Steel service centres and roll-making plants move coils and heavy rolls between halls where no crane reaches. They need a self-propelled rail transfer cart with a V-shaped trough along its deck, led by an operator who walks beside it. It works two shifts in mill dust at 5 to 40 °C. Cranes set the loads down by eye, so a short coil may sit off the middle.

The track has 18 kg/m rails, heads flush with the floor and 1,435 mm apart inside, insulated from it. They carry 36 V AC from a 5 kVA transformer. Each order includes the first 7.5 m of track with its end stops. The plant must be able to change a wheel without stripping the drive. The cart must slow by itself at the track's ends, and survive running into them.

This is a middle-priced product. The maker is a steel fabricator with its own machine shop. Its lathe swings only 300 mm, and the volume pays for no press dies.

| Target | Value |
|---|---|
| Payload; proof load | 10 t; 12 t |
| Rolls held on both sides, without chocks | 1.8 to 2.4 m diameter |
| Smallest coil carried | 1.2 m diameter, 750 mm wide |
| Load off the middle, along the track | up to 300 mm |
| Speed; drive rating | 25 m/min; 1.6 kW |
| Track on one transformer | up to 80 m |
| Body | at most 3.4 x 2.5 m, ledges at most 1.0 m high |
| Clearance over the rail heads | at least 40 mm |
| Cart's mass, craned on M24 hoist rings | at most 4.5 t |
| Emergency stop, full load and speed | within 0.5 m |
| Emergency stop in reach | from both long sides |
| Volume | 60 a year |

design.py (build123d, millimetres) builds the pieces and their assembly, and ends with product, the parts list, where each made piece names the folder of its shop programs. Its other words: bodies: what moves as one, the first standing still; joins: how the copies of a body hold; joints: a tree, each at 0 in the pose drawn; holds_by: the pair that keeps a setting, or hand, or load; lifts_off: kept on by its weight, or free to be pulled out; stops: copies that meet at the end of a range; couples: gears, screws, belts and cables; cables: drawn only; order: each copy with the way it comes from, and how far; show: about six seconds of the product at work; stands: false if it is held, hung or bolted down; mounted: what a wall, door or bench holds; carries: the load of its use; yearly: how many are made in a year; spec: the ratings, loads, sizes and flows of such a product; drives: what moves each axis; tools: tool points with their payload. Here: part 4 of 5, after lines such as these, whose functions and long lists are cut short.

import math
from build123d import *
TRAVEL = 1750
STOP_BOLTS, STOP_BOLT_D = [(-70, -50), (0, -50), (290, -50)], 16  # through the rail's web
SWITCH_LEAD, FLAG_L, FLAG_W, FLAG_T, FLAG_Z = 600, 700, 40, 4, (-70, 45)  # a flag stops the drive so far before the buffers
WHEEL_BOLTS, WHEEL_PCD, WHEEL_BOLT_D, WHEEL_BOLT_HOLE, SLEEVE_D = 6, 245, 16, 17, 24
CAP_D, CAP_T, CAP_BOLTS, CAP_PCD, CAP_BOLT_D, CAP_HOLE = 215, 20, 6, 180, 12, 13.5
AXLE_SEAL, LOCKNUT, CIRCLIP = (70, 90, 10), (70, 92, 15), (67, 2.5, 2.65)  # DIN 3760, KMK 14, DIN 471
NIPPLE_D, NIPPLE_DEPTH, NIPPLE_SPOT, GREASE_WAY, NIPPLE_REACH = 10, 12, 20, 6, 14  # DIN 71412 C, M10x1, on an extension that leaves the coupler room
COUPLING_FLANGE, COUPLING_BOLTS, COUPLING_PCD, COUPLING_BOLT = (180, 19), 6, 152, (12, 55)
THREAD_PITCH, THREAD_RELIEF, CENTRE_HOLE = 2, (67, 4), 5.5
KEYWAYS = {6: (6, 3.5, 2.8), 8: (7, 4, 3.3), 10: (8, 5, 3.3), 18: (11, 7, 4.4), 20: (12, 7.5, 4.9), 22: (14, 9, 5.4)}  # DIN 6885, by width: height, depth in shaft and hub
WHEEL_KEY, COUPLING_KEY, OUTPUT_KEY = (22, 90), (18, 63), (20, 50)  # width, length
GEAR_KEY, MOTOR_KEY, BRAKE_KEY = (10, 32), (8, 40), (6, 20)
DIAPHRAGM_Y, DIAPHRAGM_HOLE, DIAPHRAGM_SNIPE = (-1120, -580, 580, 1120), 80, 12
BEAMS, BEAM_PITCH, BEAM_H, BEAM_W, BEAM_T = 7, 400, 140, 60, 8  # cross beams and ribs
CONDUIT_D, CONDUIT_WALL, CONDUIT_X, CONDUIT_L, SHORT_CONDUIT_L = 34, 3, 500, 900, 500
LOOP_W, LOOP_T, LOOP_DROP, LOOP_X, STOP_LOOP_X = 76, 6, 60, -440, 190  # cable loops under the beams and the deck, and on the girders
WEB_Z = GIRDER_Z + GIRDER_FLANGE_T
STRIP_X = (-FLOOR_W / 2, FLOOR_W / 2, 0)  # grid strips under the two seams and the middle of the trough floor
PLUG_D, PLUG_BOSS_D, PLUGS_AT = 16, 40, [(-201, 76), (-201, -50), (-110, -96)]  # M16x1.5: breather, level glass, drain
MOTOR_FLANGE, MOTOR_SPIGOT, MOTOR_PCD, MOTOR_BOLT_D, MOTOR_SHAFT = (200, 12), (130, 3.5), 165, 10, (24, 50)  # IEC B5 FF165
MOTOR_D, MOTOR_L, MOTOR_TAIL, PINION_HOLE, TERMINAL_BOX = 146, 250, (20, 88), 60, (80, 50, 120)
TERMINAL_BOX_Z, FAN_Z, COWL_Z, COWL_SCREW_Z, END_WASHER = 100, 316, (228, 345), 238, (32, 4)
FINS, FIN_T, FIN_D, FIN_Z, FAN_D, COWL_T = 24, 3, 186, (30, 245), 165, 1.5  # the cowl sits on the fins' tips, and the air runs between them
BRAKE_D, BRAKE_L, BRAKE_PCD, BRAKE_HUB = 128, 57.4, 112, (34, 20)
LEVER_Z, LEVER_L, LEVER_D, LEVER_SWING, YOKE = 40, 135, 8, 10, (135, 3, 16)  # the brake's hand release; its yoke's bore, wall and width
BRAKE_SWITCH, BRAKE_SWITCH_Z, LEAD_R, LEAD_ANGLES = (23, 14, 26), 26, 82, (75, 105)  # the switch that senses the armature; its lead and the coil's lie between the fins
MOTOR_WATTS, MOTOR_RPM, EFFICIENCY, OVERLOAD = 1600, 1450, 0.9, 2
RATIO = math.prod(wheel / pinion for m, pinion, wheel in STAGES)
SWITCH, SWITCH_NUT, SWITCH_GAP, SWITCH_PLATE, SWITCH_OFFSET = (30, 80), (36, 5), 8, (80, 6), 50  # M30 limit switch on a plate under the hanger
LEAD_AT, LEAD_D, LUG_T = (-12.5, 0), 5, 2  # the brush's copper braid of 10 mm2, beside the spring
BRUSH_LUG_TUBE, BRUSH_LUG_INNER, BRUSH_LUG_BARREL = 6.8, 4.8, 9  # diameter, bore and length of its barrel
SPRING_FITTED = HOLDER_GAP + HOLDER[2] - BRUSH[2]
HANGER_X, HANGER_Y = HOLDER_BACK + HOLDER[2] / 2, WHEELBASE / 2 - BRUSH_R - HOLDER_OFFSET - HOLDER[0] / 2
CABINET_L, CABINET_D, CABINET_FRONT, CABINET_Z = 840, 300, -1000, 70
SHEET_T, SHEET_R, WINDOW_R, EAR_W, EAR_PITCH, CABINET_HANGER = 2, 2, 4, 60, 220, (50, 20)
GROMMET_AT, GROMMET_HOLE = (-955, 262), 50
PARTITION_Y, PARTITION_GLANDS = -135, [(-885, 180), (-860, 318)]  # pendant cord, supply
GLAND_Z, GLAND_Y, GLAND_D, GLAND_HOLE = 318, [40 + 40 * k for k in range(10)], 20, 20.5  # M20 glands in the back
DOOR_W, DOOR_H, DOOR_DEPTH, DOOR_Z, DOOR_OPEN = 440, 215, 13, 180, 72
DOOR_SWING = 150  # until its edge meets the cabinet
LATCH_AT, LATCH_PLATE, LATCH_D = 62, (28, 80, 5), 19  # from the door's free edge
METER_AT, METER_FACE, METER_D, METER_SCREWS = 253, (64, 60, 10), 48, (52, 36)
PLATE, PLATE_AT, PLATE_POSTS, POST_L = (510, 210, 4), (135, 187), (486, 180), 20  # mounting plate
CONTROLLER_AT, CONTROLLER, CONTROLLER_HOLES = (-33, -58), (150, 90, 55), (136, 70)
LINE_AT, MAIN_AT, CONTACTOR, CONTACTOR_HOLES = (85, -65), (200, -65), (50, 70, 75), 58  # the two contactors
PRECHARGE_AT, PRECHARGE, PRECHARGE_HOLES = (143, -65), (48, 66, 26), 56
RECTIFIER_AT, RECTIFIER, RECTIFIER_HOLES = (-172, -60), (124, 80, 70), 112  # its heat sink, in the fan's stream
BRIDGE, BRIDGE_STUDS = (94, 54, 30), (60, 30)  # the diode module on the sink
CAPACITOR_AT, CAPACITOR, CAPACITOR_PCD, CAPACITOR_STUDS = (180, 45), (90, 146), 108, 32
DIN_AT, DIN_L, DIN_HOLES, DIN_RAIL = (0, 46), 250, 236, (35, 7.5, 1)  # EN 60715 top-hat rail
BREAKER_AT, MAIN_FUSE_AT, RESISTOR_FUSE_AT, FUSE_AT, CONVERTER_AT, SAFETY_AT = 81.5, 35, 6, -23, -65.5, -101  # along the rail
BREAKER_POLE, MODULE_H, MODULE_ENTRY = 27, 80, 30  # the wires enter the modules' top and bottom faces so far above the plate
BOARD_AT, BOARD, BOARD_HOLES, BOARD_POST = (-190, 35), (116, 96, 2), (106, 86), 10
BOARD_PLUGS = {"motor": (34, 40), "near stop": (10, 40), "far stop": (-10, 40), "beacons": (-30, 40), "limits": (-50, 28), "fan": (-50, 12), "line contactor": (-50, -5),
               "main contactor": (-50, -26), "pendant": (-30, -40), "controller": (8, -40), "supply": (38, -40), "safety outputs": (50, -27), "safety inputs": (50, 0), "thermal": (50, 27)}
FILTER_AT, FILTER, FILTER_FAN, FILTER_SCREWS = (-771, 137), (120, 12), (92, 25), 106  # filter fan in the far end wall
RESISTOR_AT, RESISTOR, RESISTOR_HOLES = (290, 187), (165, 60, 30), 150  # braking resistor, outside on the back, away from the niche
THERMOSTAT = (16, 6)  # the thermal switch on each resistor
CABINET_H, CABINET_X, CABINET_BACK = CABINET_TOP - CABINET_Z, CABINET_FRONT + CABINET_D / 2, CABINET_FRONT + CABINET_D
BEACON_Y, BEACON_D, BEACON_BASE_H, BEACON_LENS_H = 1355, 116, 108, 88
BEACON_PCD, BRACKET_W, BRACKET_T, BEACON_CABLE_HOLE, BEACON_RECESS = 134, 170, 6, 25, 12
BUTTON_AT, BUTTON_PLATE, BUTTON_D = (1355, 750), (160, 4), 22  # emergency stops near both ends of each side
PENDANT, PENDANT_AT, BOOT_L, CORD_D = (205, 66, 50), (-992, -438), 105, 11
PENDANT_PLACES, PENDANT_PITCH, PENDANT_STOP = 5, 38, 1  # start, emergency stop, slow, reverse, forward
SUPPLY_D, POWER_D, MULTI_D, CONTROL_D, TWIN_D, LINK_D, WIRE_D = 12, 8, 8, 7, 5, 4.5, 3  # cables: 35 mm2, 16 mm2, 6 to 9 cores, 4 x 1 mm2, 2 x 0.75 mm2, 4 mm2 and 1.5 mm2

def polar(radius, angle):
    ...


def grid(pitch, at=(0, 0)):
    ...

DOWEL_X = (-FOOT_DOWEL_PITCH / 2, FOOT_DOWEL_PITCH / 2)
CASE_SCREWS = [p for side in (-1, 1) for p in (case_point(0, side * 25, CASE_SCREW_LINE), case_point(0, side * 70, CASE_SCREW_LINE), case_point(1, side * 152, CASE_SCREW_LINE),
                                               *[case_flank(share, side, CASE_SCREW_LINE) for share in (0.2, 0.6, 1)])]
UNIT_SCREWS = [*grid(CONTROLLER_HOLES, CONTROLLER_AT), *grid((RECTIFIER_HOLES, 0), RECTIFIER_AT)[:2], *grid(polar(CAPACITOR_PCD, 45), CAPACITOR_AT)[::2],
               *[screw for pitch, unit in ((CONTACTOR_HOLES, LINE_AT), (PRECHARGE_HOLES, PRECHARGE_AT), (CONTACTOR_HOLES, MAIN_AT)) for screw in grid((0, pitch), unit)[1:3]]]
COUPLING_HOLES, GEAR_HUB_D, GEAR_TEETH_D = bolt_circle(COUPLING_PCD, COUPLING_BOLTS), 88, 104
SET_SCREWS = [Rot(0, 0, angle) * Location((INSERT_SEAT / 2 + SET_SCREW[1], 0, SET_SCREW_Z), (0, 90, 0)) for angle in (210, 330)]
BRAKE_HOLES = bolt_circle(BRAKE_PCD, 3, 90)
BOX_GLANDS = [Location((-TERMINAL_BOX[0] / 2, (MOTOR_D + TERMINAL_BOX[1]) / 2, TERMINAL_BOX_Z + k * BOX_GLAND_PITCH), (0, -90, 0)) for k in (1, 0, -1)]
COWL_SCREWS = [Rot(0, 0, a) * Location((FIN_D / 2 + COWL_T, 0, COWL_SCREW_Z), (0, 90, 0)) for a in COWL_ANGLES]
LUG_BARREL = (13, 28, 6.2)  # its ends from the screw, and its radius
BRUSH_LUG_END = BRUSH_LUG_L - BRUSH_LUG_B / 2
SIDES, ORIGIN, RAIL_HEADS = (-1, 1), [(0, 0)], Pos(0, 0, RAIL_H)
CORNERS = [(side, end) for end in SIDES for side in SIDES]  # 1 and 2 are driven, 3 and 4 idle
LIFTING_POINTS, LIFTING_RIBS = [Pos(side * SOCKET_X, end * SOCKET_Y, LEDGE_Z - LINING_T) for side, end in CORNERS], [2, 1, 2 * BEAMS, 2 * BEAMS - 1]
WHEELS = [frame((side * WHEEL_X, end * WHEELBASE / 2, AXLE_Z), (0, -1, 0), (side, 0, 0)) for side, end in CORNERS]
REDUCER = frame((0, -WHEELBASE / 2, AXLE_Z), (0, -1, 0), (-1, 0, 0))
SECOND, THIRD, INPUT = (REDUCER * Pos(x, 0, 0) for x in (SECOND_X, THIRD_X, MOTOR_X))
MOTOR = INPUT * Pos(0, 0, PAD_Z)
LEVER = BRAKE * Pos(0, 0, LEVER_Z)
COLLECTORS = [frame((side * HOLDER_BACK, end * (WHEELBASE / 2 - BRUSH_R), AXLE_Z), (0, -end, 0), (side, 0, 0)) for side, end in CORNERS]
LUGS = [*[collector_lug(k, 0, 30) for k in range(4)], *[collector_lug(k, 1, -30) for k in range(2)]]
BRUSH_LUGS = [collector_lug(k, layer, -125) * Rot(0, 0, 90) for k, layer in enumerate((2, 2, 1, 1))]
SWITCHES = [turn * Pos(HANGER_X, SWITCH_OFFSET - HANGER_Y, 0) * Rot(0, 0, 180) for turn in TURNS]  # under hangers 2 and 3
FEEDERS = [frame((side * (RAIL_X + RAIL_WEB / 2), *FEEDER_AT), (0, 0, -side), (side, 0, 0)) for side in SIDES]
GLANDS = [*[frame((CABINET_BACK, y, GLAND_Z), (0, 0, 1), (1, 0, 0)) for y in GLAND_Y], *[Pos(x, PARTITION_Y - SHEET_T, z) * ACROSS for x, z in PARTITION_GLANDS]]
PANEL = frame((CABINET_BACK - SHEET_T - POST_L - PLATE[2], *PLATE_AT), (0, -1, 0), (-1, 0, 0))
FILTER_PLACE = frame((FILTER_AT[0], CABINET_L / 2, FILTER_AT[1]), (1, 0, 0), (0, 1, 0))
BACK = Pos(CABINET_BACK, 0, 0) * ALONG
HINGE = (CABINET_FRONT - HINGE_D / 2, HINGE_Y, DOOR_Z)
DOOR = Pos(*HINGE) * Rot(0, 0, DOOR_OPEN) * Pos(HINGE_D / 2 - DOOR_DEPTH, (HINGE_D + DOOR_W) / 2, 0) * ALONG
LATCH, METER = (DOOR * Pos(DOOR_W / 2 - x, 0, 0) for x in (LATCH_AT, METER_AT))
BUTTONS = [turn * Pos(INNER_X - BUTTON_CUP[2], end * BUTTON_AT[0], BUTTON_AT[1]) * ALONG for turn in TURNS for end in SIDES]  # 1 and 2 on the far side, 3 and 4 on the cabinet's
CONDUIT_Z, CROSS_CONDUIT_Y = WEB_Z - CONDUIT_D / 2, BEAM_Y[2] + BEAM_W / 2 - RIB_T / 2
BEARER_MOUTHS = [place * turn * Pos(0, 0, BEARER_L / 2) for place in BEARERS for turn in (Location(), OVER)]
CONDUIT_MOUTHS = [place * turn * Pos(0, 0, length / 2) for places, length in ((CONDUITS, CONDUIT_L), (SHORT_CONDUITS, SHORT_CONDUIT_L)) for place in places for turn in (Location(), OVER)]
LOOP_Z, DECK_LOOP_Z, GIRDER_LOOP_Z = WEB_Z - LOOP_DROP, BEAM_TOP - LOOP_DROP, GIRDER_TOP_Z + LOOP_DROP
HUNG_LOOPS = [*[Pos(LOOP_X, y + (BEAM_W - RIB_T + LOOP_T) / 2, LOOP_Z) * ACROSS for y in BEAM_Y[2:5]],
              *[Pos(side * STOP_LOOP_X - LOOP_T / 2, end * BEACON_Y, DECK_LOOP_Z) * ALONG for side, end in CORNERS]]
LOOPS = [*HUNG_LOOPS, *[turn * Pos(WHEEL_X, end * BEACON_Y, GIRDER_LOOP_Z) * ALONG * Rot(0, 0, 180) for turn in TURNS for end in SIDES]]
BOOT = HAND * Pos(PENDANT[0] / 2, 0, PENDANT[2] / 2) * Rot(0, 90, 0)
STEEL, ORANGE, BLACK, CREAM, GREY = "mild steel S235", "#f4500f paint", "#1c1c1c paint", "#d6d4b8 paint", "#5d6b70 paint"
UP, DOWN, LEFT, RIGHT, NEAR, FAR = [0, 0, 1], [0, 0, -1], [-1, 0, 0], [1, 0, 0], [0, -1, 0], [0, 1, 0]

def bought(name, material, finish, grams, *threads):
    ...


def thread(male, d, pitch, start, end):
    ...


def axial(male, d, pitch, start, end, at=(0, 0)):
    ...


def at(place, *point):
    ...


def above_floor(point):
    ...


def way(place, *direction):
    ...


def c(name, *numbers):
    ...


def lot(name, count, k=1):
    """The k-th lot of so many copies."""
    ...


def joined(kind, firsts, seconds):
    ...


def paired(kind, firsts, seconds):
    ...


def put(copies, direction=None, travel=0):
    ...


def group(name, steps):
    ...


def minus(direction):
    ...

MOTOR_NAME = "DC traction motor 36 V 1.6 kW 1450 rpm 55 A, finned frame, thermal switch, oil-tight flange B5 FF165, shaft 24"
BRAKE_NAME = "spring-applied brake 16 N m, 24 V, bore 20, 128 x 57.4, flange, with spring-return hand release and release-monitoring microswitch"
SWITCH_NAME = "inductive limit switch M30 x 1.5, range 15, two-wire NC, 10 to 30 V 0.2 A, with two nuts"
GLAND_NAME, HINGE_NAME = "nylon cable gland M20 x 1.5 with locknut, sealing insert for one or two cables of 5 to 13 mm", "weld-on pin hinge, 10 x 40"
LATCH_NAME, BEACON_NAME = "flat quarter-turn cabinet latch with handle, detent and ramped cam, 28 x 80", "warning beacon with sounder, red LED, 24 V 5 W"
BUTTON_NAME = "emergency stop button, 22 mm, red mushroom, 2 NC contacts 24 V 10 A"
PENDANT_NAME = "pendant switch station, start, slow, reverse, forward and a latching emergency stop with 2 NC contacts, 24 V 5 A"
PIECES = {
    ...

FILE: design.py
    "Locknut": bought("bearing locknut KMK 14, M70x2, with locking insert", "steel C45", "steel", 300, axial(False, LOCKNUT[0], THREAD_PITCH, 0, LOCKNUT[2])),
    "Circlip": {**bought("shaft circlip DIN 471 70 x 2.5, groove 67 x 2.65", "spring steel", "blackened steel", 22), "flexible": True},
    **{name: {**bought("shaft circlip DIN 471 20 x 1.2, groove 19 x 1.3", "spring steel", "blackened steel", 1.3), "flexible": True} for name in ("Brake circlip", "Fan circlip")},
    "Grease nipple": bought("angled grease nipple DIN 71412 C, 90 degrees, M10x1", "zinc steel", "zinc steel", 14, axial(True, NIPPLE_D, 1, -5.5, 0)),
    "Nipple extension": bought("grease nipple extension M10x1, 14 long", "brass", "brass", 13, axial(True, NIPPLE_D, 1, -8, 0), axial(False, NIPPLE_D, 1, NIPPLE_REACH, 2)),
    **{name: bought(f"round-ended key to DIN 6885, {w} x {KEYWAYS[w][0]} x {length}", "steel C45", "steel", round(w * KEYWAYS[w][0] * length * 0.0074)) for name, (w, length) in (
        ("Wheel key", WHEEL_KEY), ("Coupling key", COUPLING_KEY), ("Output key", OUTPUT_KEY), ("Gear key", GEAR_KEY), ("Motor key", MOTOR_KEY), ("Brake key", BRAKE_KEY), ("Fan key", BRAKE_KEY))},
    "Breather": bought("gearbox breather plug M16x1.5", "brass", "brass", 45, axial(True, PLUG_D, 1.5, -12, 0)),
    "Level glass": bought("oil level sight glass M16x1.5", "aluminium", "aluminium", 12, axial(True, PLUG_D, 1.5, -10, 0)),
    "Drain plug": bought("magnetic drain plug M16x1.5", "zinc steel", "zinc steel", 45, axial(True, PLUG_D, 1.5, -12, 0)),
    "Plug seal": bought("bonded seal M16, 16.7 x 24 x 1.5, nitrile", "zinc steel", "zinc steel", 2),
    "Arm bush": bought("bonded rubber bush 16 x 40 x 28, steel sleeves", "steel", "black rubber", 90),
    "Motor stator": bought(MOTOR_NAME, "steel", GREY, 18500, *[axial(False, 6, 1, MOTOR_L, MOTOR_L - 16, hole) for hole in BRAKE_HOLES],
                           *[thread(False, 4, 0.7, at(screw, 0, 0, -COWL_T), at(screw, 0, 0, -12)) for screw in COWL_SCREWS],
                           *[thread(False, GLAND_D, 1.5, at(gland), at(gland, 0, 0, -12)) for gland in BOX_GLANDS]),
    "Motor rotor": bought(MOTOR_NAME, "steel", "steel", 10500, axial(False, 8, 1.25, -MOTOR_SHAFT[1], 22 - MOTOR_SHAFT[1])),
    "Motor fan": bought("motor cooling impeller 165, bore 20 with keyway", "PP", "black plastic", 70),
    "Fan cowl": bought("motor cowl 189 x 117, pressed steel, slotted for a hand release", "steel DC01", GREY, 1030),
    "Brake body": bought(BRAKE_NAME, STEEL, "zinc steel", 2574),
    "Brake plate": bought(BRAKE_NAME, STEEL, "nitrided grey steel", 626),
    "Brake disc": bought(BRAKE_NAME, "steel hub, aluminium disc with linings", "black linings", 255),
    "Brake lever": bought(BRAKE_NAME, STEEL, "zinc steel", 130),
    "Brake switch": bought(BRAKE_NAME, "PA6", "black plastic", 15),
    "Carbon brush": bought("copper-graphite collector brush 32 x 25 x 50 with lead, 100 A", "copper graphite", "dark grey", 150),
    "Cable lug": bought("narrow-palm crimp cable lug 35 mm2, M6", "copper", "copper", 18),
    "Brush lug": bought("bare ring terminal 10 mm2, M6", "copper, tinned", "tin", 3.6),
    "Grommet": bought("rubber grommet for a 50 mm hole, 50 x 40, 2 mm panel", "rubber", "black rubber", 14),
    "Beacon grommet": bought("rubber grommet for a 25 mm hole, 25 x 15, 6 mm panel", "rubber", "black rubber", 4),
    "Loop grommet": bought("rubber grommet for a 50 mm hole, 50 x 40, 6 mm panel", "rubber", "black rubber", 18),
    "Bearer plug": bought("ribbed push-in end plug for box tube 100 x 50 x 5", "rubber EPDM", "black rubber", 36),
    "Conduit bush": bought("barbed push-in cable protection bush for 1 inch pipe", "rubber EPDM", "black rubber", 5),
    "Box gland": bought("nylon cable gland M20 x 1.5, for 7 to 13 mm", "PA6", "light grey plastic", 13, axial(True, GLAND_D, 1.5, -9, 0)),
    "Gland": bought(GLAND_NAME, "PA6", "light grey plastic", 13, axial(True, GLAND_D, 1.5, -9, 0)),
    "Gland nut": bought(GLAND_NAME, "PA6", "light grey plastic", 2, axial(False, GLAND_D, 1.5, 0, 6)),
    "Hinge pin half": bought(HINGE_NAME, STEEL, CREAM, 14),
    "Hinge socket half": bought(HINGE_NAME, STEEL, CREAM, 9),
    "Latch body": bought(LATCH_NAME, "zinc", "chrome", 90, axial(True, LATCH_D, 1, 0, DOOR_DEPTH + SHEET_T)),
    "Latch nut": bought(LATCH_NAME, "zinc steel", "zinc steel", 6, axial(False, LATCH_D, 1, 0, 4)),
    "Latch handle": bought(LATCH_NAME, "zinc", "chrome", 30),
    "Latch cam": bought(LATCH_NAME, "zinc steel", "zinc steel", 13),
    "Door gasket": bought("self-adhesive hollow door seal 12 x 13, soft, 0.04 N a mm at 2 mm squeeze, 1.2 m", "rubber EPDM", "black rubber", 60),
    "Voltmeter": bought("moving-iron panel voltmeter 0 to 50 V AC, 64 x 60", "PC", "white plastic", 80, *[axial(False, 3, 0.5, 0, -8, (side * METER_SCREWS[0] / 2, -METER_SCREWS[1] / 2)) for side in SIDES]),
    "Plate post": bought("hexagon standoff M6 x 20, female", "zinc steel", "zinc steel", 9, axial(False, 6, 1, 0, POST_L)),
    "Board post": bought("hexagon standoff M3 x 10, male and female", "brass", "brass", 2, axial(False, 3, 0.5, BOARD_POST, 2), axial(True, 3, 0.5, -PLATE[2], 0)),
    "Speed controller": bought("reversing DC speed controller 24 to 60 V 150 A, limit set to 110 A with fold-back to 55 A, brake chopper, link voltage monitor, neutral interlock, "
                               "24 V logic with contactor, run and brake outputs", "aluminium", "black plastic", 1200),
    **{name: bought("DC contactor 80 V 150 A with mirror contact, coil 24 V 10 W", "steel", "dark grey plastic", 480) for name in ("Line contactor", "Main contactor")},
    "Precharge resistor": bought("aluminium-housed resistor 2.2 ohm 100 W, 2 kJ pulse, with NC thermal switch 150 C", "aluminium", "aluminium", 130),
    "Safety relay": bought("emergency stop safety relay 24 V 2.5 W, category 4, two channels with cross-fault detection, monitored reset and feedback loop, 3 NO 24 V 4 A, rail clip", "PA6", "yellow plastic", 190),
    "Main fuse": bought("fuse holder with 63 A gG fuse 22 x 58, 250 V DC, rail clip", "PA6", "white plastic", 210),
    "Resistor fuse": bought("fuse holder with 10 A gG fuse 10 x 38, 250 V DC, rail clip", "PA6", "white plastic", 60),
    "Rectifier": bought("bridge rectifier 200 A 200 V on its finned heat sink, 0.3 K/W in moving air", "aluminium", "aluminium", 1000),
    "Capacitor": bought("smoothing capacitor 150000 uF 63 V, 95 A ripple at 45 C, 90 x 146, with foot", "aluminium", "blue plastic", 1200),
    "Braking resistor": bought("aluminium-housed braking resistor 1.2 ohm 200 W, 3 kW for 3 s, IP65, with NC thermal switch 150 C", "aluminium", "aluminium", 490),
    "Filter fan": bought("filter fan 92 mm, 24 V 2.4 W, 40 m3/h through its mat", "ABS", "light grey plastic", 220),
    "Limit switch": bought(SWITCH_NAME, "brass", "chrome", 150, axial(True, SWITCH[0], 1.5, 1, SWITCH[1] - 10)),
    "Switch nut": bought(SWITCH_NAME, "brass", "chrome", 17, axial(False, SWITCH[0], 1.5, 0, SWITCH_NUT[1])),
    "Top-hat rail": bought("top-hat rail EN 60715 35 x 7.5, 250 long", "zinc steel", "zinc steel", 86),
    "Circuit breaker": bought("two-pole circuit breaker and main switch C100, 100 A, rail clip", "PA6", "white plastic", 330),
    "Converter": bought("converter 24 to 48 V AC in, 24 V DC 5 A out, with inrush limiter, rail clip", "PC", "light grey plastic", 280),
    "Control fuse": bought("two-pole fuse holder with 6 A gG fuses 10 x 38, rail clip", "PA6", "white plastic", 120),
    "Beacon base": bought(BEACON_NAME, "ABS", "#d8dad6 plastic", 450),
    "Beacon lens": bought(BEACON_NAME, "PC", "#d01818 plastic", 110),
    "Emergency stop body": bought(BUTTON_NAME, "PA6", "black plastic", 14, axial(True, BUTTON_D, 1.5, -13, -0.5)),
    "Emergency stop head": bought(BUTTON_NAME, "PA6", "red plastic", 14),
    "Emergency stop nut": bought(BUTTON_NAME, "PA6", "grey plastic", 4, axial(False, BUTTON_D, 1.5, 0, 6)),
    "Emergency stop contacts": bought(BUTTON_NAME, "PA6", "grey plastic", 28),
    "Pendant case": bought(PENDANT_NAME, "ABS", "#ff6428 plastic", 380),
    "Pendant key": bought(PENDANT_NAME, "silicone", "white rubber", 4),
    "Pendant mushroom": bought(PENDANT_NAME, "PA6", "red plastic", 12),
    "Pendant boot": bought(PENDANT_NAME, "rubber", "black rubber", 30),
    **{name: {"bought": standard, "finish": "zinc steel"} for name, standard in {
        "Wheel bolt": "ISO4017 M16x70", "Cap bolt": "ISO4017 M12x40", "Foot bolt": "ISO4017 M20x80", "Foot washer": "ISO7089 M20", "Foot dowel": "ISO2338 16x40", "Case dowel": "ISO2338 8x20",
        "Case screw": "ISO4762 M8x30", "Pinion screw": "ISO4762 M8x25", "Motor screw": "ISO4762 M10x30", "Brake screw": "ISO4762 M6x70", "Cowl screw": "ISO7045 M4x8", "Arm bolt": "ISO4017 M16x50",
        "Lug bolt": "ISO4017 M16x70", "Lug nut": "ISO7040 M16", "Terminal plate screw": "ISO4762 M5x16", "Holder screw": "ISO4762 M8x30", "Holder washer": "ISO7089 M8", "Terminal screw": "ISO4762 M6x12",
        "Stop bolt": "ISO4017 M16x90", "Stop nut": "ISO7040 M16", "Feeder screw": "ISO4762 M6x20", "Feeder nut": "ISO7040 M6", "Cabinet bolt": "ISO4017 M10x20",
        "Meter screw": "ISO7045 M3x8", "Post screw": "ISO7045 M6x10", "Unit screw": "ISO7045 M4x8", "Rail screw": "ISO7045 M4x6", "Resistor screw": "ISO7045 M5x12", "Resistor nut": "ISO7040 M5",
        "Filter screw": "ISO7045 M4x20", "Filter nut": "CLINCH M4", "Coupling nut": "ISO7040 M12", "Buffer nut": "ISO7040 M16", "Flag bolt": "ISO4017 M10x100", "Flag nut": "ISO7040 M10",
        "Board screw": "ISO7045 M3x8", "Beacon screw": "ISO7045 M5x10", "Hanger bolt": "ISO4017 M10x30", "Block bolt": "ISO4017 M20x60", "Block washer": "ISO7089 M20"}.items()},
}
SHAFTS, BEAM_COPIES = c("Drive shaft", 1, 2) + c("Idle shaft", 1, 2), lot("Cross beam", BEAMS)
INNER_WEBS, INNER_CAPS = c("Girder web", 2, 3), c("Open cap", 1, 2) + c("Inner cap", 1, 2)
CASES, SIDE_PLATES = c("Gear case") + c("Gear cover"), lot("Side plate", 2)
UNITS = [f"{name}-1" for name in ("Speed controller", "Line contactor", "Main contactor", "Precharge resistor", "Rectifier", "Capacitor", "Top-hat rail")]
MODULES = [f"{name}-1" for name in ("Circuit breaker", "Main fuse", "Resistor fuse", "Control fuse", "Converter", "Safety relay")]


def wheelset(k):
    return [SHAFTS[k - 1], *[f"{name}-{k}" for name in ("Wheel rim", "Wheel centre", "Clamp ring", "Wheel key", "Locknut", "Circlip")], *lot("Insulating ring", 2, k),
            *lot("Bolt sleeve", WHEEL_BOLTS, k), *lot("Wheel bolt", WHEEL_BOLTS, k), *lot("Wheel bearing inner ring", 2, k)]


def girder_welds(k):
    # The inner web's lower seam is left open at the cross beams, whose own seams close it.
    webs, bottom, top = lot("Girder web", 2, k), c("Girder bottom", k), c("Girder top", k)
    return [*joined("weld", webs, bottom + top + lot("Diaphragm", len(DIAPHRAGM_Y), k)), *joined("weld", lot("Bearing seat", 2, k) + lot("Bearing seat", 2, k + 2), bottom),
            *joined("weld", BEAM_COPIES, INNER_WEBS[k - 1:k]), *joined("weld", c("Hanger lug", k, k + 2), bottom), *joined("weld", lot("End plate", 2), bottom + webs + top + SIDE_PLATES[k - 1:k])]


def rib_welds(n):
    k = 1 + n % 2
    return joined("weld", c("Shoulder rib", n), c("Cross beam", (n + 1) // 2) + c("Girder top", k) + INNER_WEBS[k - 1:k] + c("Shoulder plate", k) + SIDE_PLATES[k - 1:k])


# Every steel screw without a lock nut, but those at terminals and in plastics, goes in with medium thread glue. The case's joint, the motor's flange,
# the bearing caps and the cabinet's lid are bedded in flange sealant. Neither holds a piece, so neither stands as a join
JOINS = [  # the frame's seams are MAG fillet welds, the cabinet's continuous TIG welds
    *girder_welds(1), *girder_welds(2), *[weld for n in range(1, 2 * BEAMS + 1) for weld in rib_welds(n)],
    *[weld for k in range(1, BEAMS) for weld in joined("weld", lot("Grid strip", len(STRIP_X), k), c("Cross beam", k, k + 1) + c("Trough floor"))],
    *[weld for k in range(1, BEAMS) for weld in paired("weld", lot("Grid strip", len(STRIP_X), k)[:2], lot("Shoulder plate", 2))],
    *paired("weld", lot("Lifting socket", 4) * 2, c("Shoulder rib", *LIFTING_RIBS) + lot("Shoulder plate", 2) * 2),
    *joined("weld", c("Trough floor"), lot("Shoulder plate", 2) + BEAM_COPIES + lot("End plate", 2)),
    *joined("weld", lot("Shoulder plate", 2), lot("End plate", 2)), *paired("weld", lot("Shoulder plate", 2), SIDE_PLATES),
    *joined("weld", lot("Conduit", 2), c("Cross beam", 3, 4, 5)), *joined("weld", c("Short conduit", 1), BEAM_COPIES[:2]), *joined("weld", c("Short conduit", 2), BEAM_COPIES[-2:]),
    *joined("weld", c("Short conduit", 3) + c("Torque lug"), c("Cross beam", 3)), *joined("weld", lot("Cabinet hanger", 2), c("Girder bottom", 1)),
    *paired("weld", lot("Beacon bracket", 2) * 2, c("Cross beam", 1, BEAMS) + lot("End plate", 2)), *paired("weld", lot("Switch plate", 2), c("Collector hanger", 2, 3)),
    *joined("weld", lot("Drive bearer", 2), BEAM_COPIES[:2]), *paired("weld", lot("Bearer pad", 2), lot("Drive bearer", 2)),
    *paired("weld", lot("Button cup", 4), c("Side plate", 2, 2, 1, 1)), *paired("weld", lot("Button plate", 4), lot("Button cup", 4)),
    *paired("weld", lot("Cable loop", len(LOOPS)), BEAM_COPIES[2:5] + lot("Shoulder plate", 2) * 2 + c("Girder top", 2, 2, 1, 1)),
    *paired("press", lot("Socket cover", 4), lot("Shoulder lining", 2) * 2), *paired("press", lot("Foot dowel", 16), [seat for seat in lot("Bearing seat", 8) for _ in DOWEL_X]),
    *paired("glue", lot("Shoulder lining", 2) + c("Floor lining") + c("Door gasket"), lot("Shoulder plate", 2) + c("Trough floor") + c("Door")),
    *paired("press", lot("Conduit bush", 10), [tube for tube in lot("Conduit", 2) + lot("Short conduit", 3) for _ in SIDES]),
    *paired("press", lot("Bearer plug", 4), [tube for tube in lot("Drive bearer", 2) for _ in SIDES]),
    *paired("press", lot("Wheel centre", 4) + lot("Wheel key", 4), SHAFTS * 2),
    *paired("press", lot("Wheel bearing inner ring", 8), [shaft_copy for shaft_copy in SHAFTS for _ in SIDES]),
    *paired("press", lot("Housing seal", 8), lot("Bearing housing", 8)), *paired("press", lot("Axle seal", 4), INNER_CAPS[:2] + CASES),
    *paired("press", lot("Coupling key", 4) + c("Output key") + c("Output wheel") + lot("Axle bearing inner ring", 2), SHAFTS[:2] + c("Middle axle") * 6),
    *paired("press", lot("Coupling hub", 4), c("Middle axle") * 2 + SHAFTS[:2]),
    *joined("press", c("First wheel") + c("Gear key", 1) + c("Gear bearing inner ring", 1, 3), c("Second shaft")),
    *joined("press", c("Second wheel") + c("Gear key", 2) + c("Gear bearing inner ring", 2, 4), c("Third shaft")),
    *joined("press", c("Motor key") + c("Brake key") + c("Fan key") + c("Motor fan"), c("Motor rotor")),
    *joined("press", lot("Case dowel", 2), CASES[:1]), *joined("press", lot("Arm bush", 2), c("Torque arm")), *joined("press", lot("Filter nut", 4), c("Cabinet end")),
    *joined("weld", c("Niche end") + c("Cabinet end") + c("Partition"), c("Cabinet body") + c("Cabinet back")),
    *joined("weld", c("Cabinet back") + lot("Hinge pin half", 2), c("Cabinet body")), *joined("weld", lot("Hinge socket half", 2), c("Door")),
    *joined("snap", MODULES, c("Top-hat rail")),
    ["Pendant case-1", "Shoulder lining-1", "rests"],
]

def girder_steps(k):
    return [put(c("Girder bottom", k)), put(lot("Bearing seat", 2, k) + lot("Bearing seat", 2, k + 2), DOWN, 60), put(lot("Girder web", 2, k), UP, 60),
            put(lot("Diaphragm", len(DIAPHRAGM_Y), k), UP, 320), put(c("Girder top", k), UP, 60)]


def frame_steps():
    grid_steps = [step for k in range(1, BEAMS) for step in (put(lot("Grid strip", len(STRIP_X), k), FAR, 2800), put(c("Cross beam", k + 1), UP, 340))]
    return [group("near girder", girder_steps(1)), group("far girder", girder_steps(2)), put(["@near girder"]), put(c("Cross beam", 1), UP, 340), put(["@far girder"], RIGHT, 100), *grid_steps,
            put(c("Torque lug"), DOWN, 250), put(lot("Shoulder rib", 2 * BEAMS), UP, 340), put(c("Cable loop", *range(len(HUNG_LOOPS) + 1, len(LOOPS) + 1)), UP, 300),
            put(c("Trough floor"), UP, 400), put(lot("Shoulder plate", 2), UP, 400), put(lot("Lifting socket", 4), UP, 140), *[step for k, out in ((1, LEFT), (2, RIGHT)) for step in (
                group(f"side {k}", [put(SIDE_PLATES[k - 1:k]), put(lot("Button cup", 2, 3 - k), minus(out), 30), put(lot("Button plate", 2, 3 - k), minus(out), 30)]),
                put([f"@side {k}"], out, 100))],
            put(c("End plate", 1), NEAR, 60), put(c("End plate", 2), FAR, 60),
            put(lot("Conduit", 2) + lot("Short conduit", 3) + lot("Cabinet hanger", 2) + lot("Hanger lug", 4) + lot("Beacon bracket", 2) + lot("Drive bearer", 2), DOWN, 120),
            put(lot("Bearer pad", 2), DOWN, 60), put(lot("Cable loop", len(HUNG_LOOPS)), DOWN, 460), put(lot("Foot dowel", 16), DOWN, 260)]


def bearing(name, k):
    return c(f"{name} inner ring", k) + c(f"{name} outer ring", k)


def wheelset_steps(k):
    out = [CORNERS[k - 1][0], 0, 0]
    inward = minus(out)
    wheel = [put(c("Wheel centre", k)), put(c("Insulating ring", 2 * k - 1), inward, 120), put(c("Wheel rim", k), inward, 150), put(c("Insulating ring", 2 * k), inward, 100),
             put(lot("Bolt sleeve", WHEEL_BOLTS, k), inward, 100), put(c("Clamp ring", k), inward, 60), put(lot("Wheel bolt", WHEEL_BOLTS, k), inward, 120)]
    steps = [group(f"wheel {k}", wheel), put(SHAFTS[k - 1:k]), put(c("Wheel key", k), NEAR, 40), put([f"@wheel {k}"], out, 280)]
    for n, side in ((2 * k - 1, out), (2 * k, inward)):
        steps += [group(f"housing {n}", [put(c("Bearing housing", n)), put(c("Housing seal", n), side, 120), put(c("Nipple extension", n), DOWN, 30), put(c("Grease nipple", n), DOWN, 30)]),
                  put([f"@housing {n}"], side, 400), put(bearing("Wheel bearing", n), side, 400)]
    steps += [put(c("Locknut", k), out, 60), put(c("Outer cap", k), out, 60), put(lot("Cap bolt", CAP_BOLTS, 2 * k - 1), out, 60), put(c("Circlip", k), inward, 320)]
    if k <= 2:
        steps += [group(f"open cap {k}", [put(INNER_CAPS[k - 1:k]), put(c("Axle seal", k), out, 70)]), put([f"@open cap {k}"], inward, 320), put(c("Coupling key", k), NEAR, 300)]
    else:
        steps += [put(INNER_CAPS[k - 1:k], inward, 60)]
    steps += [put(lot("Cap bolt", CAP_BOLTS, 2 * k), inward, 320)]
    return group(f"wheelset {k}", steps + ([put(c("Coupling sleeve", k + 2) + c("Coupling hub", k + 2), inward, 120)] if k <= 2 else []))


def gear_set(name, spindle, key, wheel, side, bearings, ends):
    return group(name, [put(c(spindle)), put(key, NEAR, 40), put(c(wheel), side, 360), *[put(bearing(bearings, k), end, 360) for k, end in zip(ends, (LEFT, RIGHT))]])


def drive_steps():
    """The bearings are pressed on the shafts first; the three shafts are then meshed, and go into the case together."""
    gear_sets = [gear_set("axle", "Middle axle", c("Output key"), "Output wheel", LEFT, "Axle bearing", (1, 2)), gear_set("second", "Second shaft", c("Gear key", 1), "First wheel", LEFT, "Gear bearing", (1, 3)),
                 gear_set("third", "Third shaft", c("Gear key", 2), "Second wheel", RIGHT, "Gear bearing", (2, 4))]
    motor = [put(c("Motor stator") + c("Motor rotor")), put(c("Motor key") + c("Brake key"), NEAR, 150), put(c("Motor pinion"), RIGHT, 80), put(c("End washer"), RIGHT, 30), put(c("Pinion screw"), RIGHT, 40),
             put(c("Brake body") + c("Brake plate") + c("Brake disc") + c("Brake lever") + c("Brake switch"), LEFT, 120), put(lot("Brake screw", 3), LEFT, 120),
             put(c("Brake circlip"), LEFT, 80), put(lot("Box gland", len(BOX_GLANDS)), FAR, 100)]
    cooling = [put(c("Fan key"), NEAR, 560), put(c("Motor fan"), LEFT, 40), put(c("Fan circlip"), LEFT, 20), put(c("Fan cowl"), LEFT, 140),
               *[put(c("Cowl screw", k + 1), way(MOTOR * screw, 0, 0, 1), 160) for k, screw in enumerate(COWL_SCREWS)]]
    cover = [put(c("Gear cover")), put(c("Axle seal", 4), LEFT, 110), put(lot("Plug seal", 3), RIGHT, 50), put(c("Breather") + c("Level glass") + c("Drain plug"), RIGHT, 50)]
    return [group("gear train", [*gear_sets, put(["@third"]), put(["@axle"], NEAR, 120), put(["@second"], FAR, 120)]), group("motor", motor), group("cover", cover),
            put(c("Gear case")), put(c("Axle seal", 3), RIGHT, 110), put(lot("Case dowel", 2), RIGHT, 40), put(["@gear train"], RIGHT, 420),
            put(["@cover"], RIGHT, 360), put(lot("Case screw", len(CASE_SCREWS)), RIGHT, 360), put(["@motor"], LEFT, 360), put(lot("Motor screw", 4), LEFT, 420), *cooling,
            group("arm", [put(c("Torque arm")), put(lot("Arm bush", 2), RIGHT, 40)]), put(["@arm"], RIGHT, 280), put(c("Arm bolt"), RIGHT, 280),
            *[put(c("Pillow block", k) + c("Pillow block ring", k) + lot("Set screw", len(SET_SCREWS), k), out, 320) for k, out in ((1, LEFT), (2, RIGHT))],
            put(c("Coupling key", 3, 4), NEAR, 200), *[put(c("Coupling sleeve", k) + c("Coupling hub", k), out, 260) for k, out in ((1, LEFT), (2, RIGHT))]]


def coupling_steps(k):
    """Each bolt and nut comes up beside the axle, and goes in along it."""
    side, holes = SIDES[k - 1], enumerate(COUPLING_HOLES, (k - 1) * COUPLING_BOLTS + 1)
    return [{"put": c(name, n), "path": [[side * reach, 0, 0], [0, math.copysign(100, -x), 0], [0, 0, -420]]} for n, (x, y) in holes for name, reach in (("Coupling bolt", 130), ("Coupling nut", -40))]


def collector_steps(k):
    side, end = CORNERS[k - 1]
    back = [-side, 0, 0]
    steps = [put(c("Brush holder", k)), put(c("Carbon brush", k), back, 90), put(c("Brush spring", k), back, 40),
             put(c("Terminal plate", k), back, 30), put(lot("Terminal plate screw", 2, k), back, 40), put(c("Cable lug", k), back, 30),
             *([put(c("Cable lug", k + 4), back, 30)] if k <= 2 else []), put(c("Brush lug", k), back, 30), put(c("Terminal screw", k), back, 40)]
    way_in = [[0, -40 * end, 0], [-100 * side, 0, 0], [0, 0, -420]]
    hanger = [group(f"hanger {k}", [put(c("Collector hanger", k)), put(c("Switch plate", k - 1), DOWN, 30)]), put([f"@hanger {k}"], DOWN, 380)] if k in (2, 3) else [put(c("Collector hanger", k), DOWN, 380)]
    return [*hanger, {"put": lot("Hanger bolt", 2, k), "path": way_in}, group(f"collector {k}", steps), put([f"@collector {k}"], DOWN, 300),
            *[{"put": lot(name, 2, k), "path": way_in} for name in ("Holder washer", "Holder screw")]]


def cabinet_steps():
    outside, inside = way(DOOR, 0, 0, -1), way(DOOR, 0, 0, 1)
    panel = [put(c("Mounting plate")), put(lot("Plate post", 4), RIGHT, 30), put(lot("Post screw", 4, 2), LEFT, 30), put(UNITS + lot("Board post", 4), LEFT, 40),
             put(lot("Unit screw", len(UNIT_SCREWS)) + lot("Rail screw", 2), LEFT, 180), put(c("Relay board"), LEFT, 180), put(lot("Board screw", 4), LEFT, 180), put(MODULES, LEFT, 180)]
    door = [put(c("Door")), put(lot("Hinge socket half", 2), way(DOOR, -1, 0, 0), 30), put(c("Door gasket"), inside, 40), put(c("Voltmeter") + c("Latch body"), outside, 60),
            put(lot("Meter screw", 2) + c("Latch nut"), inside, 60), put(c("Latch handle"), outside, 60), put(c("Latch cam"), inside, 60)]
    return [put(c("Cabinet body")), put(c("Cabinet back"), RIGHT, 30), put(c("Partition"), UP, 300), put(c("Niche end"), NEAR, 30),
            group("fan wall", [put(c("Cabinet end")), put(lot("Filter nut", 4), NEAR, 20)]), put(["@fan wall"], FAR, 30),
            put(lot("Hinge pin half", 2), LEFT, 30), put(c("Grommet"), NEAR, 70),
            put(lot("Gland", len(GLAND_Y)), RIGHT, 30), {"put": lot("Gland nut", len(GLAND_Y)), "path": [[-20, 0, 0], [0, 0, 80]]},
            *[{"put": lot(name, len(GLANDS))[len(GLAND_Y):], "path": [[0, y, 0], [0, 0, 240]]} for name, y in (("Gland", -20), ("Gland nut", 20))],
            put(c("Filter fan"), FAR, 120), put(lot("Filter screw", 4), FAR, 120),
            put(c("Braking resistor"), RIGHT, 60), put(lot("Resistor screw", 2), RIGHT, 60), {"put": lot("Resistor nut", 2), "path": [[-20, 0, 0], [0, 0, 200]]},
            group("panel", panel), {"put": ["@panel"], "path": [[-20, 0, 0], [0, 0, 300]]}, put(lot("Post screw", 4), RIGHT, 50),
            group("door", door), put(["@door"], UP, 300), put(c("Cabinet lid"), UP, 30)]


def fitting_steps(k):
    return [put(c("Beacon grommet", k), DOWN, 420), put(c("Beacon base", k) + c("Beacon lens", k), DOWN, 420), put(lot("Beacon screw", 3, k), DOWN, 420),
            *[step for n, out in ((k, RIGHT), (k + 2, LEFT)) for step in (
                put(c("Emergency stop body", n) + c("Emergency stop head", n), out, 100),
                *[{"put": c(name, n), "path": [[-40 * out[0], 0, 0], [0, 0, -820]]} for name in ("Emergency stop nut", "Emergency stop contacts")])],
            put(c("Limit switch", k) + c("Switch nut", 2 * k), DOWN, 160),
            {"put": c("Switch nut", 2 * k - 1), "path": [[0, 0, 30], [100 * SIDES[k - 1], 0, 0], [0, 0, -200]]}]


CART_STEPS = [
    group("frame", frame_steps()), group("drive", drive_steps()), *[wheelset_steps(k) for k in range(1, 5)], group("cabinet", cabinet_steps()),
    put(["@frame"]), *[{"put": c(name, k), "path": [way(mouth, 0, 0, 20), [0, 0, -300]]}
                       for name, mouths in (("Conduit bush", CONDUIT_MOUTHS), ("Bearer plug", BEARER_MOUTHS)) for k, mouth in enumerate(mouths, 1)],
    *[{"put": c("Loop grommet", k), "path": [way(loop, 0, 0, 20 if k <= len(HUNG_LOOPS) else 250), [0, 0, -640]]} for k, loop in enumerate(LOOPS, 1)],
    *[put([f"@wheelset {k}"], DOWN, 480) for k in range(1, 5)], put(lot("Foot washer", 32), DOWN, 340), put(lot("Foot bolt", 32), DOWN, 420),
    put(["@drive"], DOWN, 520), put(lot("Block washer", 4), DOWN, 300), put(lot("Block bolt", 4), DOWN, 360), *coupling_steps(1), *coupling_steps(2),
    {"put": c("Lug bolt"), "path": [[90, 0, 0], [0, 0, -520]]}, {"put": c("Lug nut"), "path": [[-40, 0, 0], [0, -60, 0], [0, 0, -80], [0, 300, -20], [0, 0, -400]]},
    *[step for k in range(1, 5) for step in collector_steps(k)], put(["@cabinet"], DOWN, 420), put(lot("Cabinet bolt", 4), DOWN, 420),
    *fitting_steps(1), *fitting_steps(2), put(c("Floor lining"), UP, 400), put(lot("Shoulder lining", 2), UP, 400), put(lot("Socket cover", 4), UP, 40),
    put(c("Pendant case") + lot("Pendant key", PENDANT_PLACES - 1) + c("Pendant mushroom") + c("Pendant boot"), UP, 60),
]
TRACK_STEPS = [
    put(lot("Rail", 2)), put(c("Wheel stop", 1, 2), FAR, 460), put(c("Wheel stop", 3, 4), NEAR, 460),
    *[step for k, side in ((1, RIGHT), (2, LEFT)) for step in (put(lot("Stop bolt", 2 * len(STOP_BOLTS), k), side, 120), put(lot("Stop nut", 2 * len(STOP_BOLTS), k), minus(side), 60))],
    *[step for k, out in ((1, FAR), (2, NEAR)) for step in (put(lot("Buffer", 2, k), minus(out), 200), put(lot("Buffer nut", 2, k), out, 340))],
    *[step for k, out in ((1, LEFT), (2, RIGHT)) for step in (put(c("Cable lug", k + 6), out, 100), put(c("Feeder screw", k), out, 100), put(c("Feeder nut", k), minus(out), 100))],
    *[step for k, out in ((1, RIGHT), (2, LEFT)) for step in (*[put(lot(name, count, k), minus(out), 160) for name, count in (("Flag spacer", 2), ("Limit flag", 1), ("Flag bolt", 2))],
                                                              put(lot("Flag nut", 2, k), out, 100))],
]


def cable(d, finish, corners, body="cart"):
    """A cable laid in straights through the corners, with bends of 3.3 diameters' radius."""
    points = [Vector(above_floor(corner)) for corner in corners]
    ways = [(b - a).normalized() for a, b in zip(points, points[1:])]
    through = [(points[0], ways[0])]
    for point, before, after in zip(points[1:], ways, ways[1:]):
        reach = max(3.3 * d * math.tan(math.radians(before.get_angle(after)) / 2), d)
        through += [(point - before * reach, before), (point + after * reach, after)]
    return {"d": d, "finish": finish, "through": [[body, list(point), list(direction)] for point, direction in [*through, (points[-1], ways[-1])]]}


def cord(d, finish, points):
    """A cable that hangs in a smooth curve through the points (body, place)."""
    places = [Vector(above_floor(place)) for body, place in points]
    ways = [(b - a).normalized() for a, b in zip(places, places[1:])]
    return {"d": d, "finish": finish, "through": [[body, list(place), list((a + b).normalized())] for (body, _), place, a, b in zip(points, places, ways[:1] + ways, ways + ways[-1:])]}


def terminal(unit, dx, dy, height):
    return unit[0] + dx, unit[1] + dy, height


def rising(point, height):
    """From a terminal on the mounting plate straight out to a height."""
    return [at(PANEL, *point), at(PANEL, *point[:2], height)]


def jumper(d, finish, start, end, height):
    return cable(d, finish, rising(start, height) + rising(end, height)[::-1])


def entry(x, side, reach):
    """Out of the top (side 1) or bottom face of a module on the top-hat rail."""
    return [at(PANEL, *terminal(DIN_AT, x, side * (MODULE_H / 2 + out), MODULE_ENTRY)) for out in (0, reach)]


def from_module(x, side, reach, height):
    return [*entry(x, side, reach), at(PANEL, *terminal(DIN_AT, x, side * (MODULE_H / 2 + reach), height))]


def outgoing(start, height, gland, reach, twin=0):
    """From a terminal out through a gland in the cabinet's back; twin is the side of the gland, where two cables share it."""
    return [*rising(start, height), *[at(GLANDS[gland], 0, -3 * twin, z) for z in (-height - POST_L - PLATE[2] - SHEET_T, reach)]]


def from_lug(lug, reach):
    return [at(lug, 0, LUG_BARREL[1] + out, LUG_BARREL[2]) for out in (0, reach)]


def plug(name, dx=0, dy=0):
    x, y = BOARD_PLUGS[name]
    return terminal(BOARD_AT, x + dx, y + dy, BOARD_POST + BOARD[2])


def along_floor(start, height, x):
    """From a terminal down to the cabinet's floor, and along it as far as x."""
    return [*rising(start, height), *[at(PANEL, place, FLOOR_LANE, height) for place in (start[0], x)]]


def floor_cable(d, start, height, end):
    return cable(d, CONTROL, along_floor(start, height, end[0] - 45) + rising(end, height)[::-1])


def through_loops(start, height, gland, lane, y, twin=0):
    """From a terminal out through a gland, and on through the cable loops as far as y; lane is its place in them."""
    x, z = LOOP_X + lane[0], LOOP_Z + lane[1]
    return [*outgoing(start, height, gland, 80, twin), (x, GLAND_Y[gland] + 3 * twin, z), (x, y, z)]


def end_cables(k, stop_lane, beacon_lane):
    """From the cabinet to the far side's emergency stop, and to the beacon, at one end; and from that stop across to the one on the cabinet's side."""
    end, y = SIDES[k], SIDES[k] * BEACON_Y
    run = lambda dz: [*[(-CONDUIT_X, end * along, CONDUIT_Z + dz) for along in (700, 1290)], (-330, y, DECK_LOOP_Z + dz)]
    stop = [(300, y, DECK_LOOP_Z + 4), (600, y, GIRDER_LOOP_Z), (820, y, GIRDER_LOOP_Z), *[at(BUTTONS[k], 0, 0, z) for z in (-140, -47)]]
    beacon = [(0, y, z) for z in (DECK_LOOP_Z - 5, WEB_Z - BRACKET_T - BEACON_RECESS)]
    lane = y + 10 * end
    half = [(300, lane, DECK_LOOP_Z + 4), (600, lane, GIRDER_LOOP_Z), (820, lane, GIRDER_LOOP_Z), *[at(BUTTONS[k], 5 * end, 12, z) for z in (-140, -47)]]
    link = [(-x, *rest) for x, *rest in half[::-1]] + half
    return [cable(CONTROL_D, SHEATH, through_loops(plug(("near stop", "far stop")[k]), 60, 6 + k, stop_lane, end * 600) + run(4) + stop),
            cable(TWIN_D, SHEATH, through_loops(plug("beacons", -3 * end), 60, 8, beacon_lane, end * 600, end) + run(-5) + beacon),
            cable(CONTROL_D, SHEATH, link)]


def motor_cable(d, finish, start, height, gland, k):
    return cable(d, finish, through_loops(start, height, gland, (9 * (k - 1), -9), -40 + 20 * k) + [at(MOTOR * BOX_GLANDS[k], 0, 0, z) for z in (120, -12)])


def from_switch(k):
    return [at(SWITCHES[k], 0, 0, FLAG_Z[1] + SWITCH_GAP + SWITCH[1] + up) for up in (0, 30)]


def brush_lead(collector, lug):
    """The braid runs from the brush through the terminal plate's slot, and hangs in a loop that pays out as the brush wears."""
    x, y, z = at(collector, *LEAD_AT, -45)
    return cable(LEAD_D, "copper", [at(collector, *LEAD_AT, SPRING_FITTED), (x, y, z), (x, y, z - 80), *[at(lug, BRUSH_LUG_END + out, 0, BRUSH_LUG_TUBE / 2) for out in (54, 0)]])


SHEATH, RED, BLUE, BROWN, CONTROL = "black rubber", "red plastic", "blue plastic", "brown plastic", "grey plastic"
POLES = [BREAKER_AT + side * BREAKER_POLE / 2 for side in SIDES]
BRIDGE_MINUS, BRIDGE_PLUS, *BRIDGE_AC = (terminal(RECTIFIER_AT, *stud, RECTIFIER[2] + BRIDGE[2] + 8) for stud in grid(BRIDGE_STUDS))
LINE_IN, LINE_OUT, MAIN_IN, MAIN_OUT = (terminal(unit, 0, side * 12, CONTACTOR[2] + 8) for unit in (LINE_AT, MAIN_AT) for side in SIDES)
LINE_COIL, MAIN_COIL = (terminal(unit, side * 17, 0, CONTACTOR[2]) for unit, side in zip((LINE_AT, MAIN_AT), SIDES))
M2, M1, B_MINUS, B_PLUS = (terminal(CONTROLLER_AT, x, -20, CONTROLLER[2] + 8) for x in (-42, -14, 14, 42))
SIGNALS, CHOPPER_MINUS, CHOPPER_PLUS = (terminal(CONTROLLER_AT, x, 28, CONTROLLER[2] + 8) for x in (0, -51, -43))
CAP_MINUS, CAP_PLUS = (terminal(CAPACITOR_AT, side * CAPACITOR_STUDS / 2, 0, CAPACITOR[1] + 6) for side in SIDES)
CORD_GLAND, TOP_ENTRY, FLOOR_LANE = PARTITION_GLANDS[0], GLAND_Z - PLATE_AT[1] - DIN_AT[1] - MODULE_H / 2, -104
# Two spare turns of the pendant's 3.4 m cord lie in the niche
SPARE_CORD = [(CABINET_X + x, y - 260, CABINET_Z + 10 + 1.6 * k) for k in range(17) for x, y in [polar(105, -15 - 45 * k)]]
# Supply rails
#   36 V AC, 139 A from a 5 kVA floor transformer with its own fuses: rails - wheel rims - brushes, two a rail - C100 breaker - rectifier. Both poles are insulated from the frame.
#     The bridge draws pulses: 87 A rms at the motor's rating, and 170 A for the seconds of its peak. The cables are 35 mm2 for 90 C, and bear 119 A in their conduits at 40 C.
#   49 V DC idle, 40 to 44 V at the rating: rectifier - line contactor - main contactor - capacitor, with 72 A of ripple; 35 mm2. Then 63 A main fuse - speed controller; 16 mm2.
#     The precharge resistor, 2.2 ohm, lies across the main contactor. At the start key the line contactor closes, and the capacitor fills at 22 A at most, in 1.8 s.
#     The controller closes the main contactor at 42 V, on no more than the 200 A of a running pulse, and opens it under 32 V. The breaker, and rails that come back, meet open contactors.
#   24 V DC, 5 A, of which 2.9 A are used: the bridge's AC studs - 6 A control fuses - converter - relay board, with its 4 A fuse.
# Loads and inputs
#   Motor, 36 V, 55 A rated and 110 A for 10 s, after which the controller folds back: M1 and M2, 2 x 16 mm2 through glands 2 and 3.
#   Braking resistor, 1.2 ohm, behind its 10 A fuse: the controller's chopper switches it in at 56 V; a loaded stop returns 0.8 kJ, 17 A rms for 2 s. 2 x 4 mm2 through gland 4.
#   Thermal switches of the braking resistor, through gland 5, and of the precharge resistor: in the safety relay's supply, so that either opens both contactors.
#   Emergency stops, two on each side and one on the pendant: the safety relay's two channels; 4 x 1 mm2 through glands 7 and 8 to the far side's buttons,
#     and on from each, in series, to the button across from it. The relay's three outputs feed
#     the line contactor, the main contactor with the controller's enable input, and the brake. It resets as the start key is let go, and only while its feedback loop is closed:
#     the mirror contacts of both contactors and the brake's switch. So a welded contactor, a stuck key, or a brake that is held open keeps the cart from starting.
#   Contactors, 0.4 A each: 4 x 1 mm2 to each, for coil and mirror contact.
#   Brake, 1.25 A: safety relay - K1 on the board - coil - the controller's brake output, which opens first, once it has ramped down. Any of the three closes the brake.
#     It shares a 6 x 0.75 mm2, through gland 6, with its switch and with the motor's thermal switch, which lies in the controller's enable input.
#   Beacons, 0.2 A each: K1's second contact; 2 x 0.75 mm2 to each, through gland 9.
#   Limit switches: each lies in the line of the travel key that leads to its flag, so the cart ramps down within 420 mm and can back away; 2 x 0.75 mm2 to each, through gland 10.
#   Filter fan, 0.1 A: from the board, whenever the breaker is on. It carries the 220 W of bridge, controller, contactors and capacitor off at a rise of 17 K.
#   Pendant: 9 x 0.75 mm2 to the board, and from there to the controller's forward, reverse and slow inputs. Voltmeter: across the converter's input, behind the control fuses.
CABLES = [
    *[cable(SUPPLY_D, SHEATH, from_lug(lug, 50) + [at(lug, 0, along, 140) for along in (140, 700)], "track") for lug in FEEDERS],
    *[cable(SUPPLY_D, SHEATH, [*from_lug(LUGS[k], 45), *[(SIDES[k] * CONDUIT_X, end * 530, CONDUIT_Z) for end in SIDES], *from_lug(LUGS[k + 2], 45)[::-1]]) for k in (0, 1)],
    cable(SUPPLY_D, SHEATH, [*from_lug(LUGS[4], 90), (-880, -540, 200), *[(GROMMET_AT[0], y, GROMMET_AT[1]) for y in (-480, -385)], at(GLANDS[-1], 0, 0, 70),
                             *from_module(POLES[0], 1, TOP_ENTRY, CABINET_BACK - SHEET_T - POST_L - PLATE[2] - PARTITION_GLANDS[1][0])[::-1]]),
    cable(SUPPLY_D, SHEATH, [*entry(POLES[1], 1, TOP_ENTRY), at(GLANDS[0], 0, 0, 70), (-560, -150, 336), (-420, -260, 336), *[(side * 340, CROSS_CONDUIT_Y - 4, CONDUIT_Z) for side in SIDES],
                             (440, -480, 303), *from_lug(LUGS[5], 45)[::-1]]),
    *[cable(SUPPLY_D, BROWN, from_module(pole, -1, 40, height) + rising(stud, height)[::-1]) for pole, stud, height in zip(POLES, BRIDGE_AC, (150, 165))],
    cable(SUPPLY_D, RED, [*rising(BRIDGE_PLUS, 150), *[at(PANEL, x, -100, 150) for x in (-80, 25)], *rising(LINE_IN, 150)[::-1]]),
    jumper(SUPPLY_D, RED, LINE_OUT, MAIN_IN, 125), jumper(SUPPLY_D, RED, MAIN_OUT, CAP_PLUS, 195), jumper(SUPPLY_D, BLUE, BRIDGE_MINUS, CAP_MINUS, 195),
    *[jumper(LINK_D, RED, terminal(PRECHARGE_AT, side * 14, 14, PRECHARGE[2]), stud, 100) for side, stud in zip(SIDES, (LINE_OUT, MAIN_OUT))],
    cable(SUPPLY_D, RED, from_module(MAIN_FUSE_AT, 1, 42, 210) + rising(CAP_PLUS, 210)[::-1]),
    cable(POWER_D, RED, from_module(MAIN_FUSE_AT, -1, 27, 110) + rising(B_PLUS, 110)[::-1]), jumper(POWER_D, BLUE, CAP_MINUS, B_MINUS, 210),
    motor_cable(POWER_D, RED, M1, 128, 1, 0), motor_cable(POWER_D, BLUE, M2, 128, 2, 1), motor_cable(MULTI_D, SHEATH, plug("motor"), 60, 5, 2),
    cable(4, SHEATH, [at(MOTOR, *polar(radius, LEAD_ANGLES[0]), z) for radius, z in ((LEAD_R, TERMINAL_BOX_Z + TERMINAL_BOX[2] / 2), (LEAD_R, MOTOR_L + 45), (BRAKE_D / 2, MOTOR_L + 45))]),
    cable(4, SHEATH, [at(MOTOR, *polar(LEAD_R, LEAD_ANGLES[1]), z) for z in (TERMINAL_BOX_Z + TERMINAL_BOX[2] / 2, MOTOR_L + BRAKE_SWITCH_Z)]),
    cable(LINK_D, RED, from_module(RESISTOR_FUSE_AT, -1, 16, 92) + rising(CHOPPER_PLUS, 92)[::-1]),
    *[cable(LINK_D, finish, [*start, *[at(GLANDS[3], 0, -3 * twin, z) for z in (-height - POST_L - PLATE[2] - SHEET_T, 60)], at(BACK, GLAND_Y[3] + 3 * twin, RESISTOR_AT[1] + 10 * twin, 18),
                             at(BACK, RESISTOR_AT[0] - (RESISTOR[0] - 35) / 2, RESISTOR_AT[1] + 10 * twin, 18)])
      for finish, start, height, twin in ((RED, from_module(RESISTOR_FUSE_AT, 1, 16, 80), 80, -1), (BLUE, rising(CHOPPER_MINUS, 100), 100, 1))],
    cable(CONTROL_D, SHEATH, [*outgoing(plug("thermal", dy=4), 135, 4, 70), *[at(BACK, *RESISTOR_AT, z) for z in (70, RESISTOR[2] + THERMOSTAT[1])]]),
    floor_cable(TWIN_D, plug("thermal", dy=-4), 250, terminal(PRECHARGE_AT, 0, -10, PRECHARGE[2] + THERMOSTAT[1])),
    *[brush_lead(*pair) for pair in zip(COLLECTORS, BRUSH_LUGS)],
    *[cable(WIRE_D, BROWN, from_module(FUSE_AT - side * 9, -1, 11, 120) + rising(stud, 120)[::-1]) for side, stud in zip(SIDES, BRIDGE_AC)],
    *[cable(WIRE_D, BROWN, entry(FUSE_AT + side * 9, 1, reach) + entry(CONVERTER_AT - side * 12, 1, reach)[::-1]) for side, reach in zip(SIDES, (12, 18))],
    cable(TWIN_D, CONTROL, from_module(CONVERTER_AT, -1, 17, 80) + rising(plug("supply"), 80)[::-1]),
    cable(MULTI_D, CONTROL, from_module(SAFETY_AT, 1, 27, 125) + rising(plug("safety inputs"), 125)[::-1]),
    cable(CONTROL_D, CONTROL, from_module(SAFETY_AT, -1, 24, 100) + rising(plug("safety outputs"), 100)[::-1]),
    floor_cable(CONTROL_D, plug("line contactor"), 240, LINE_COIL), floor_cable(CONTROL_D, plug("main contactor"), 228, MAIN_COIL),
    jumper(MULTI_D, CONTROL, plug("controller"), SIGNALS, 110),
    cable(4, CONTROL, [*rising(plug("fan"), 80), *[at(FILTER_PLACE, -35, -FILTER_FAN[0] / 2 - up, -FILTER_FAN[1] / 2) for up in (30, 0)]]),
    *end_cables(0, (-9, 6), (0, 2)), *end_cables(1, (9, -9), (0, -9)),
    cable(TWIN_D, SHEATH, [*through_loops(plug("limits", dy=4), 60, 9, (8, 6), -200, -1), *[(side * 330, CROSS_CONDUIT_Y + 6, CONDUIT_Z) for side in SIDES], (450, -440, 300), *from_switch(0)[::-1]]),
    cable(TWIN_D, SHEATH, [*outgoing(plug("limits", dy=-4), 70, 9, 70, 1), (-HANGER_X, 500, 260), *from_switch(1)[::-1]]),
    cord(4, CONTROL, [*[("cart", at(PANEL, *terminal(DIN_AT, CONVERTER_AT, MODULE_H / 2 + up, height))) for up, height in ((0, MODULE_ENTRY + 8), (14, 44), (24, 70), (20, 130))],
                      ("cart", (-930, 150, 250)), ("cart", (-990, 60, 170)), ("door", at(METER, -70, -20, 75)), ("door", at(METER, 0, 0, 62)), ("door", at(METER, 0, 0, 32))]),
    cable(CORD_D, SHEATH, [*along_floor(plug("pendant"), 212, 232), *[(CORD_GLAND[0], y, CORD_GLAND[1]) for y in (PARTITION_Y + 38, PARTITION_Y)]]),
    cord(CORD_D, SHEATH, [("cart", point) for point in (
        *[(CORD_GLAND[0], PARTITION_Y - out, CORD_GLAND[1]) for out in (0, 30, 45)], (-850, -225, 160), (-790, -245, 100), *SPARE_CORD, (-925, -325, 175), (-958, -285, 262), (-1000, -256, 298), (-1055, -210, 296),
        (-1097, -175, 320), (-1109, -150, 380), (-1110, -112, 530), (-1110, -125, 724), (-1114, -225, 850), (-1092, -305, 908), (-1000, -345, 908), (-860, -325, 898), (-745, -300, 895), (-665, -345, 850),
        (-680, -420, 870), at(BOOT, 0, 0, BOOT_L + 35), at(BOOT, 0, 0, BOOT_L))]),
]

AXLE_RPM = MOTOR_RPM / RATIO
AXLE_TORQUE = MOTOR_WATTS / (AXLE_RPM * math.tau / 60) * EFFICIENCY
MOVING = {
    "driven axle": [*wheelset(1), *wheelset(2), "Middle axle-1", "Output wheel-1", "Output key-1", *lot("Axle bearing inner ring", 2), *lot("Pillow block ring", 2), *lot("Set screw", 2 * len(SET_SCREWS)),
                    *[copy for part, count in (("key", 2), ("hub", 2), ("sleeve", 2), ("bolt", COUPLING_BOLTS), ("nut", COUPLING_BOLTS)) for copy in lot(f"Coupling {part}", 2 * count)]],
    "near idle wheel": wheelset(3), "far idle wheel": wheelset(4),
    "third shaft": ["Third shaft-1", "Second wheel-1", "Gear key-2", *c("Gear bearing inner ring", 2, 4)],
    "second shaft": ["Second shaft-1", "First wheel-1", "Gear key-1", *c("Gear bearing inner ring", 1, 3)],
    "rotor": ["Motor rotor-1", "Motor pinion-1", "Motor key-1", "End washer-1", "Pinion screw-1", "Brake key-1", "Brake disc-1", "Brake circlip-1", "Fan key-1", "Motor fan-1", "Fan circlip-1"],
    "door": ["Door-1", "Door gasket-1", "Latch body-1", "Latch nut-1", "Voltmeter-1", *lot("Meter screw", 2), *lot("Hinge socket half", 2)],
    "latch": ["Latch handle-1", "Latch cam-1"],
    "brake release": ["Brake lever-1"],
}


def copies_in(steps):
    return [copy for step in steps for copy in step.get("put") or copies_in(step["steps"]) if not copy.startswith("@")]


def axle_joint(name, place):
    return {"name": name, "type": "hinge", "on": "cart", "moves": name, "at": above_floor(at(place)), "axis": LEFT}


product = {
    "name": "10 t rail transfer cart with V-trough",
    "yearly": 60,
    "pieces": PIECES,
    "bodies": {"track": copies_in(TRACK_STEPS), "cart": [copy for copy in copies_in(CART_STEPS) if not any(copy in body for body in MOVING.values())], **MOVING},
    "joins": JOINS,

    "joints": [
        {"name": "travel", "type": "slide", "on": "track", "moves": "cart", "at": above_floor((0, 0, 0)), "axis": FAR, "range": [-TRAVEL, TRAVEL], "lifts_off": True},
        axle_joint("driven axle", REDUCER), axle_joint("near idle wheel", WHEELS[2]), axle_joint("far idle wheel", WHEELS[3]),
        axle_joint("third shaft", THIRD), axle_joint("second shaft", SECOND), axle_joint("rotor", MOTOR),
        {"name": "door", "type": "hinge", "on": "cart", "moves": "door", "at": above_floor(HINGE), "axis": UP, "range": [-DOOR_OPEN, DOOR_SWING - DOOR_OPEN], "lifts_off": True},
        {"name": "latch", "type": "hinge", "on": "door", "moves": "latch", "at": above_floor(at(LATCH)), "axis": way(LATCH, 0, 0, 1), "range": [0, 90], "holds_by": ["Latch handle-1", "Latch body-1"]},
        {"name": "brake release", "type": "hinge", "on": "cart", "moves": "brake release", "at": above_floor(at(LEVER)), "axis": way(LEVER, -1, 0, 0), "range": [0, LEVER_SWING], "holds_by": "hand"},
    ],
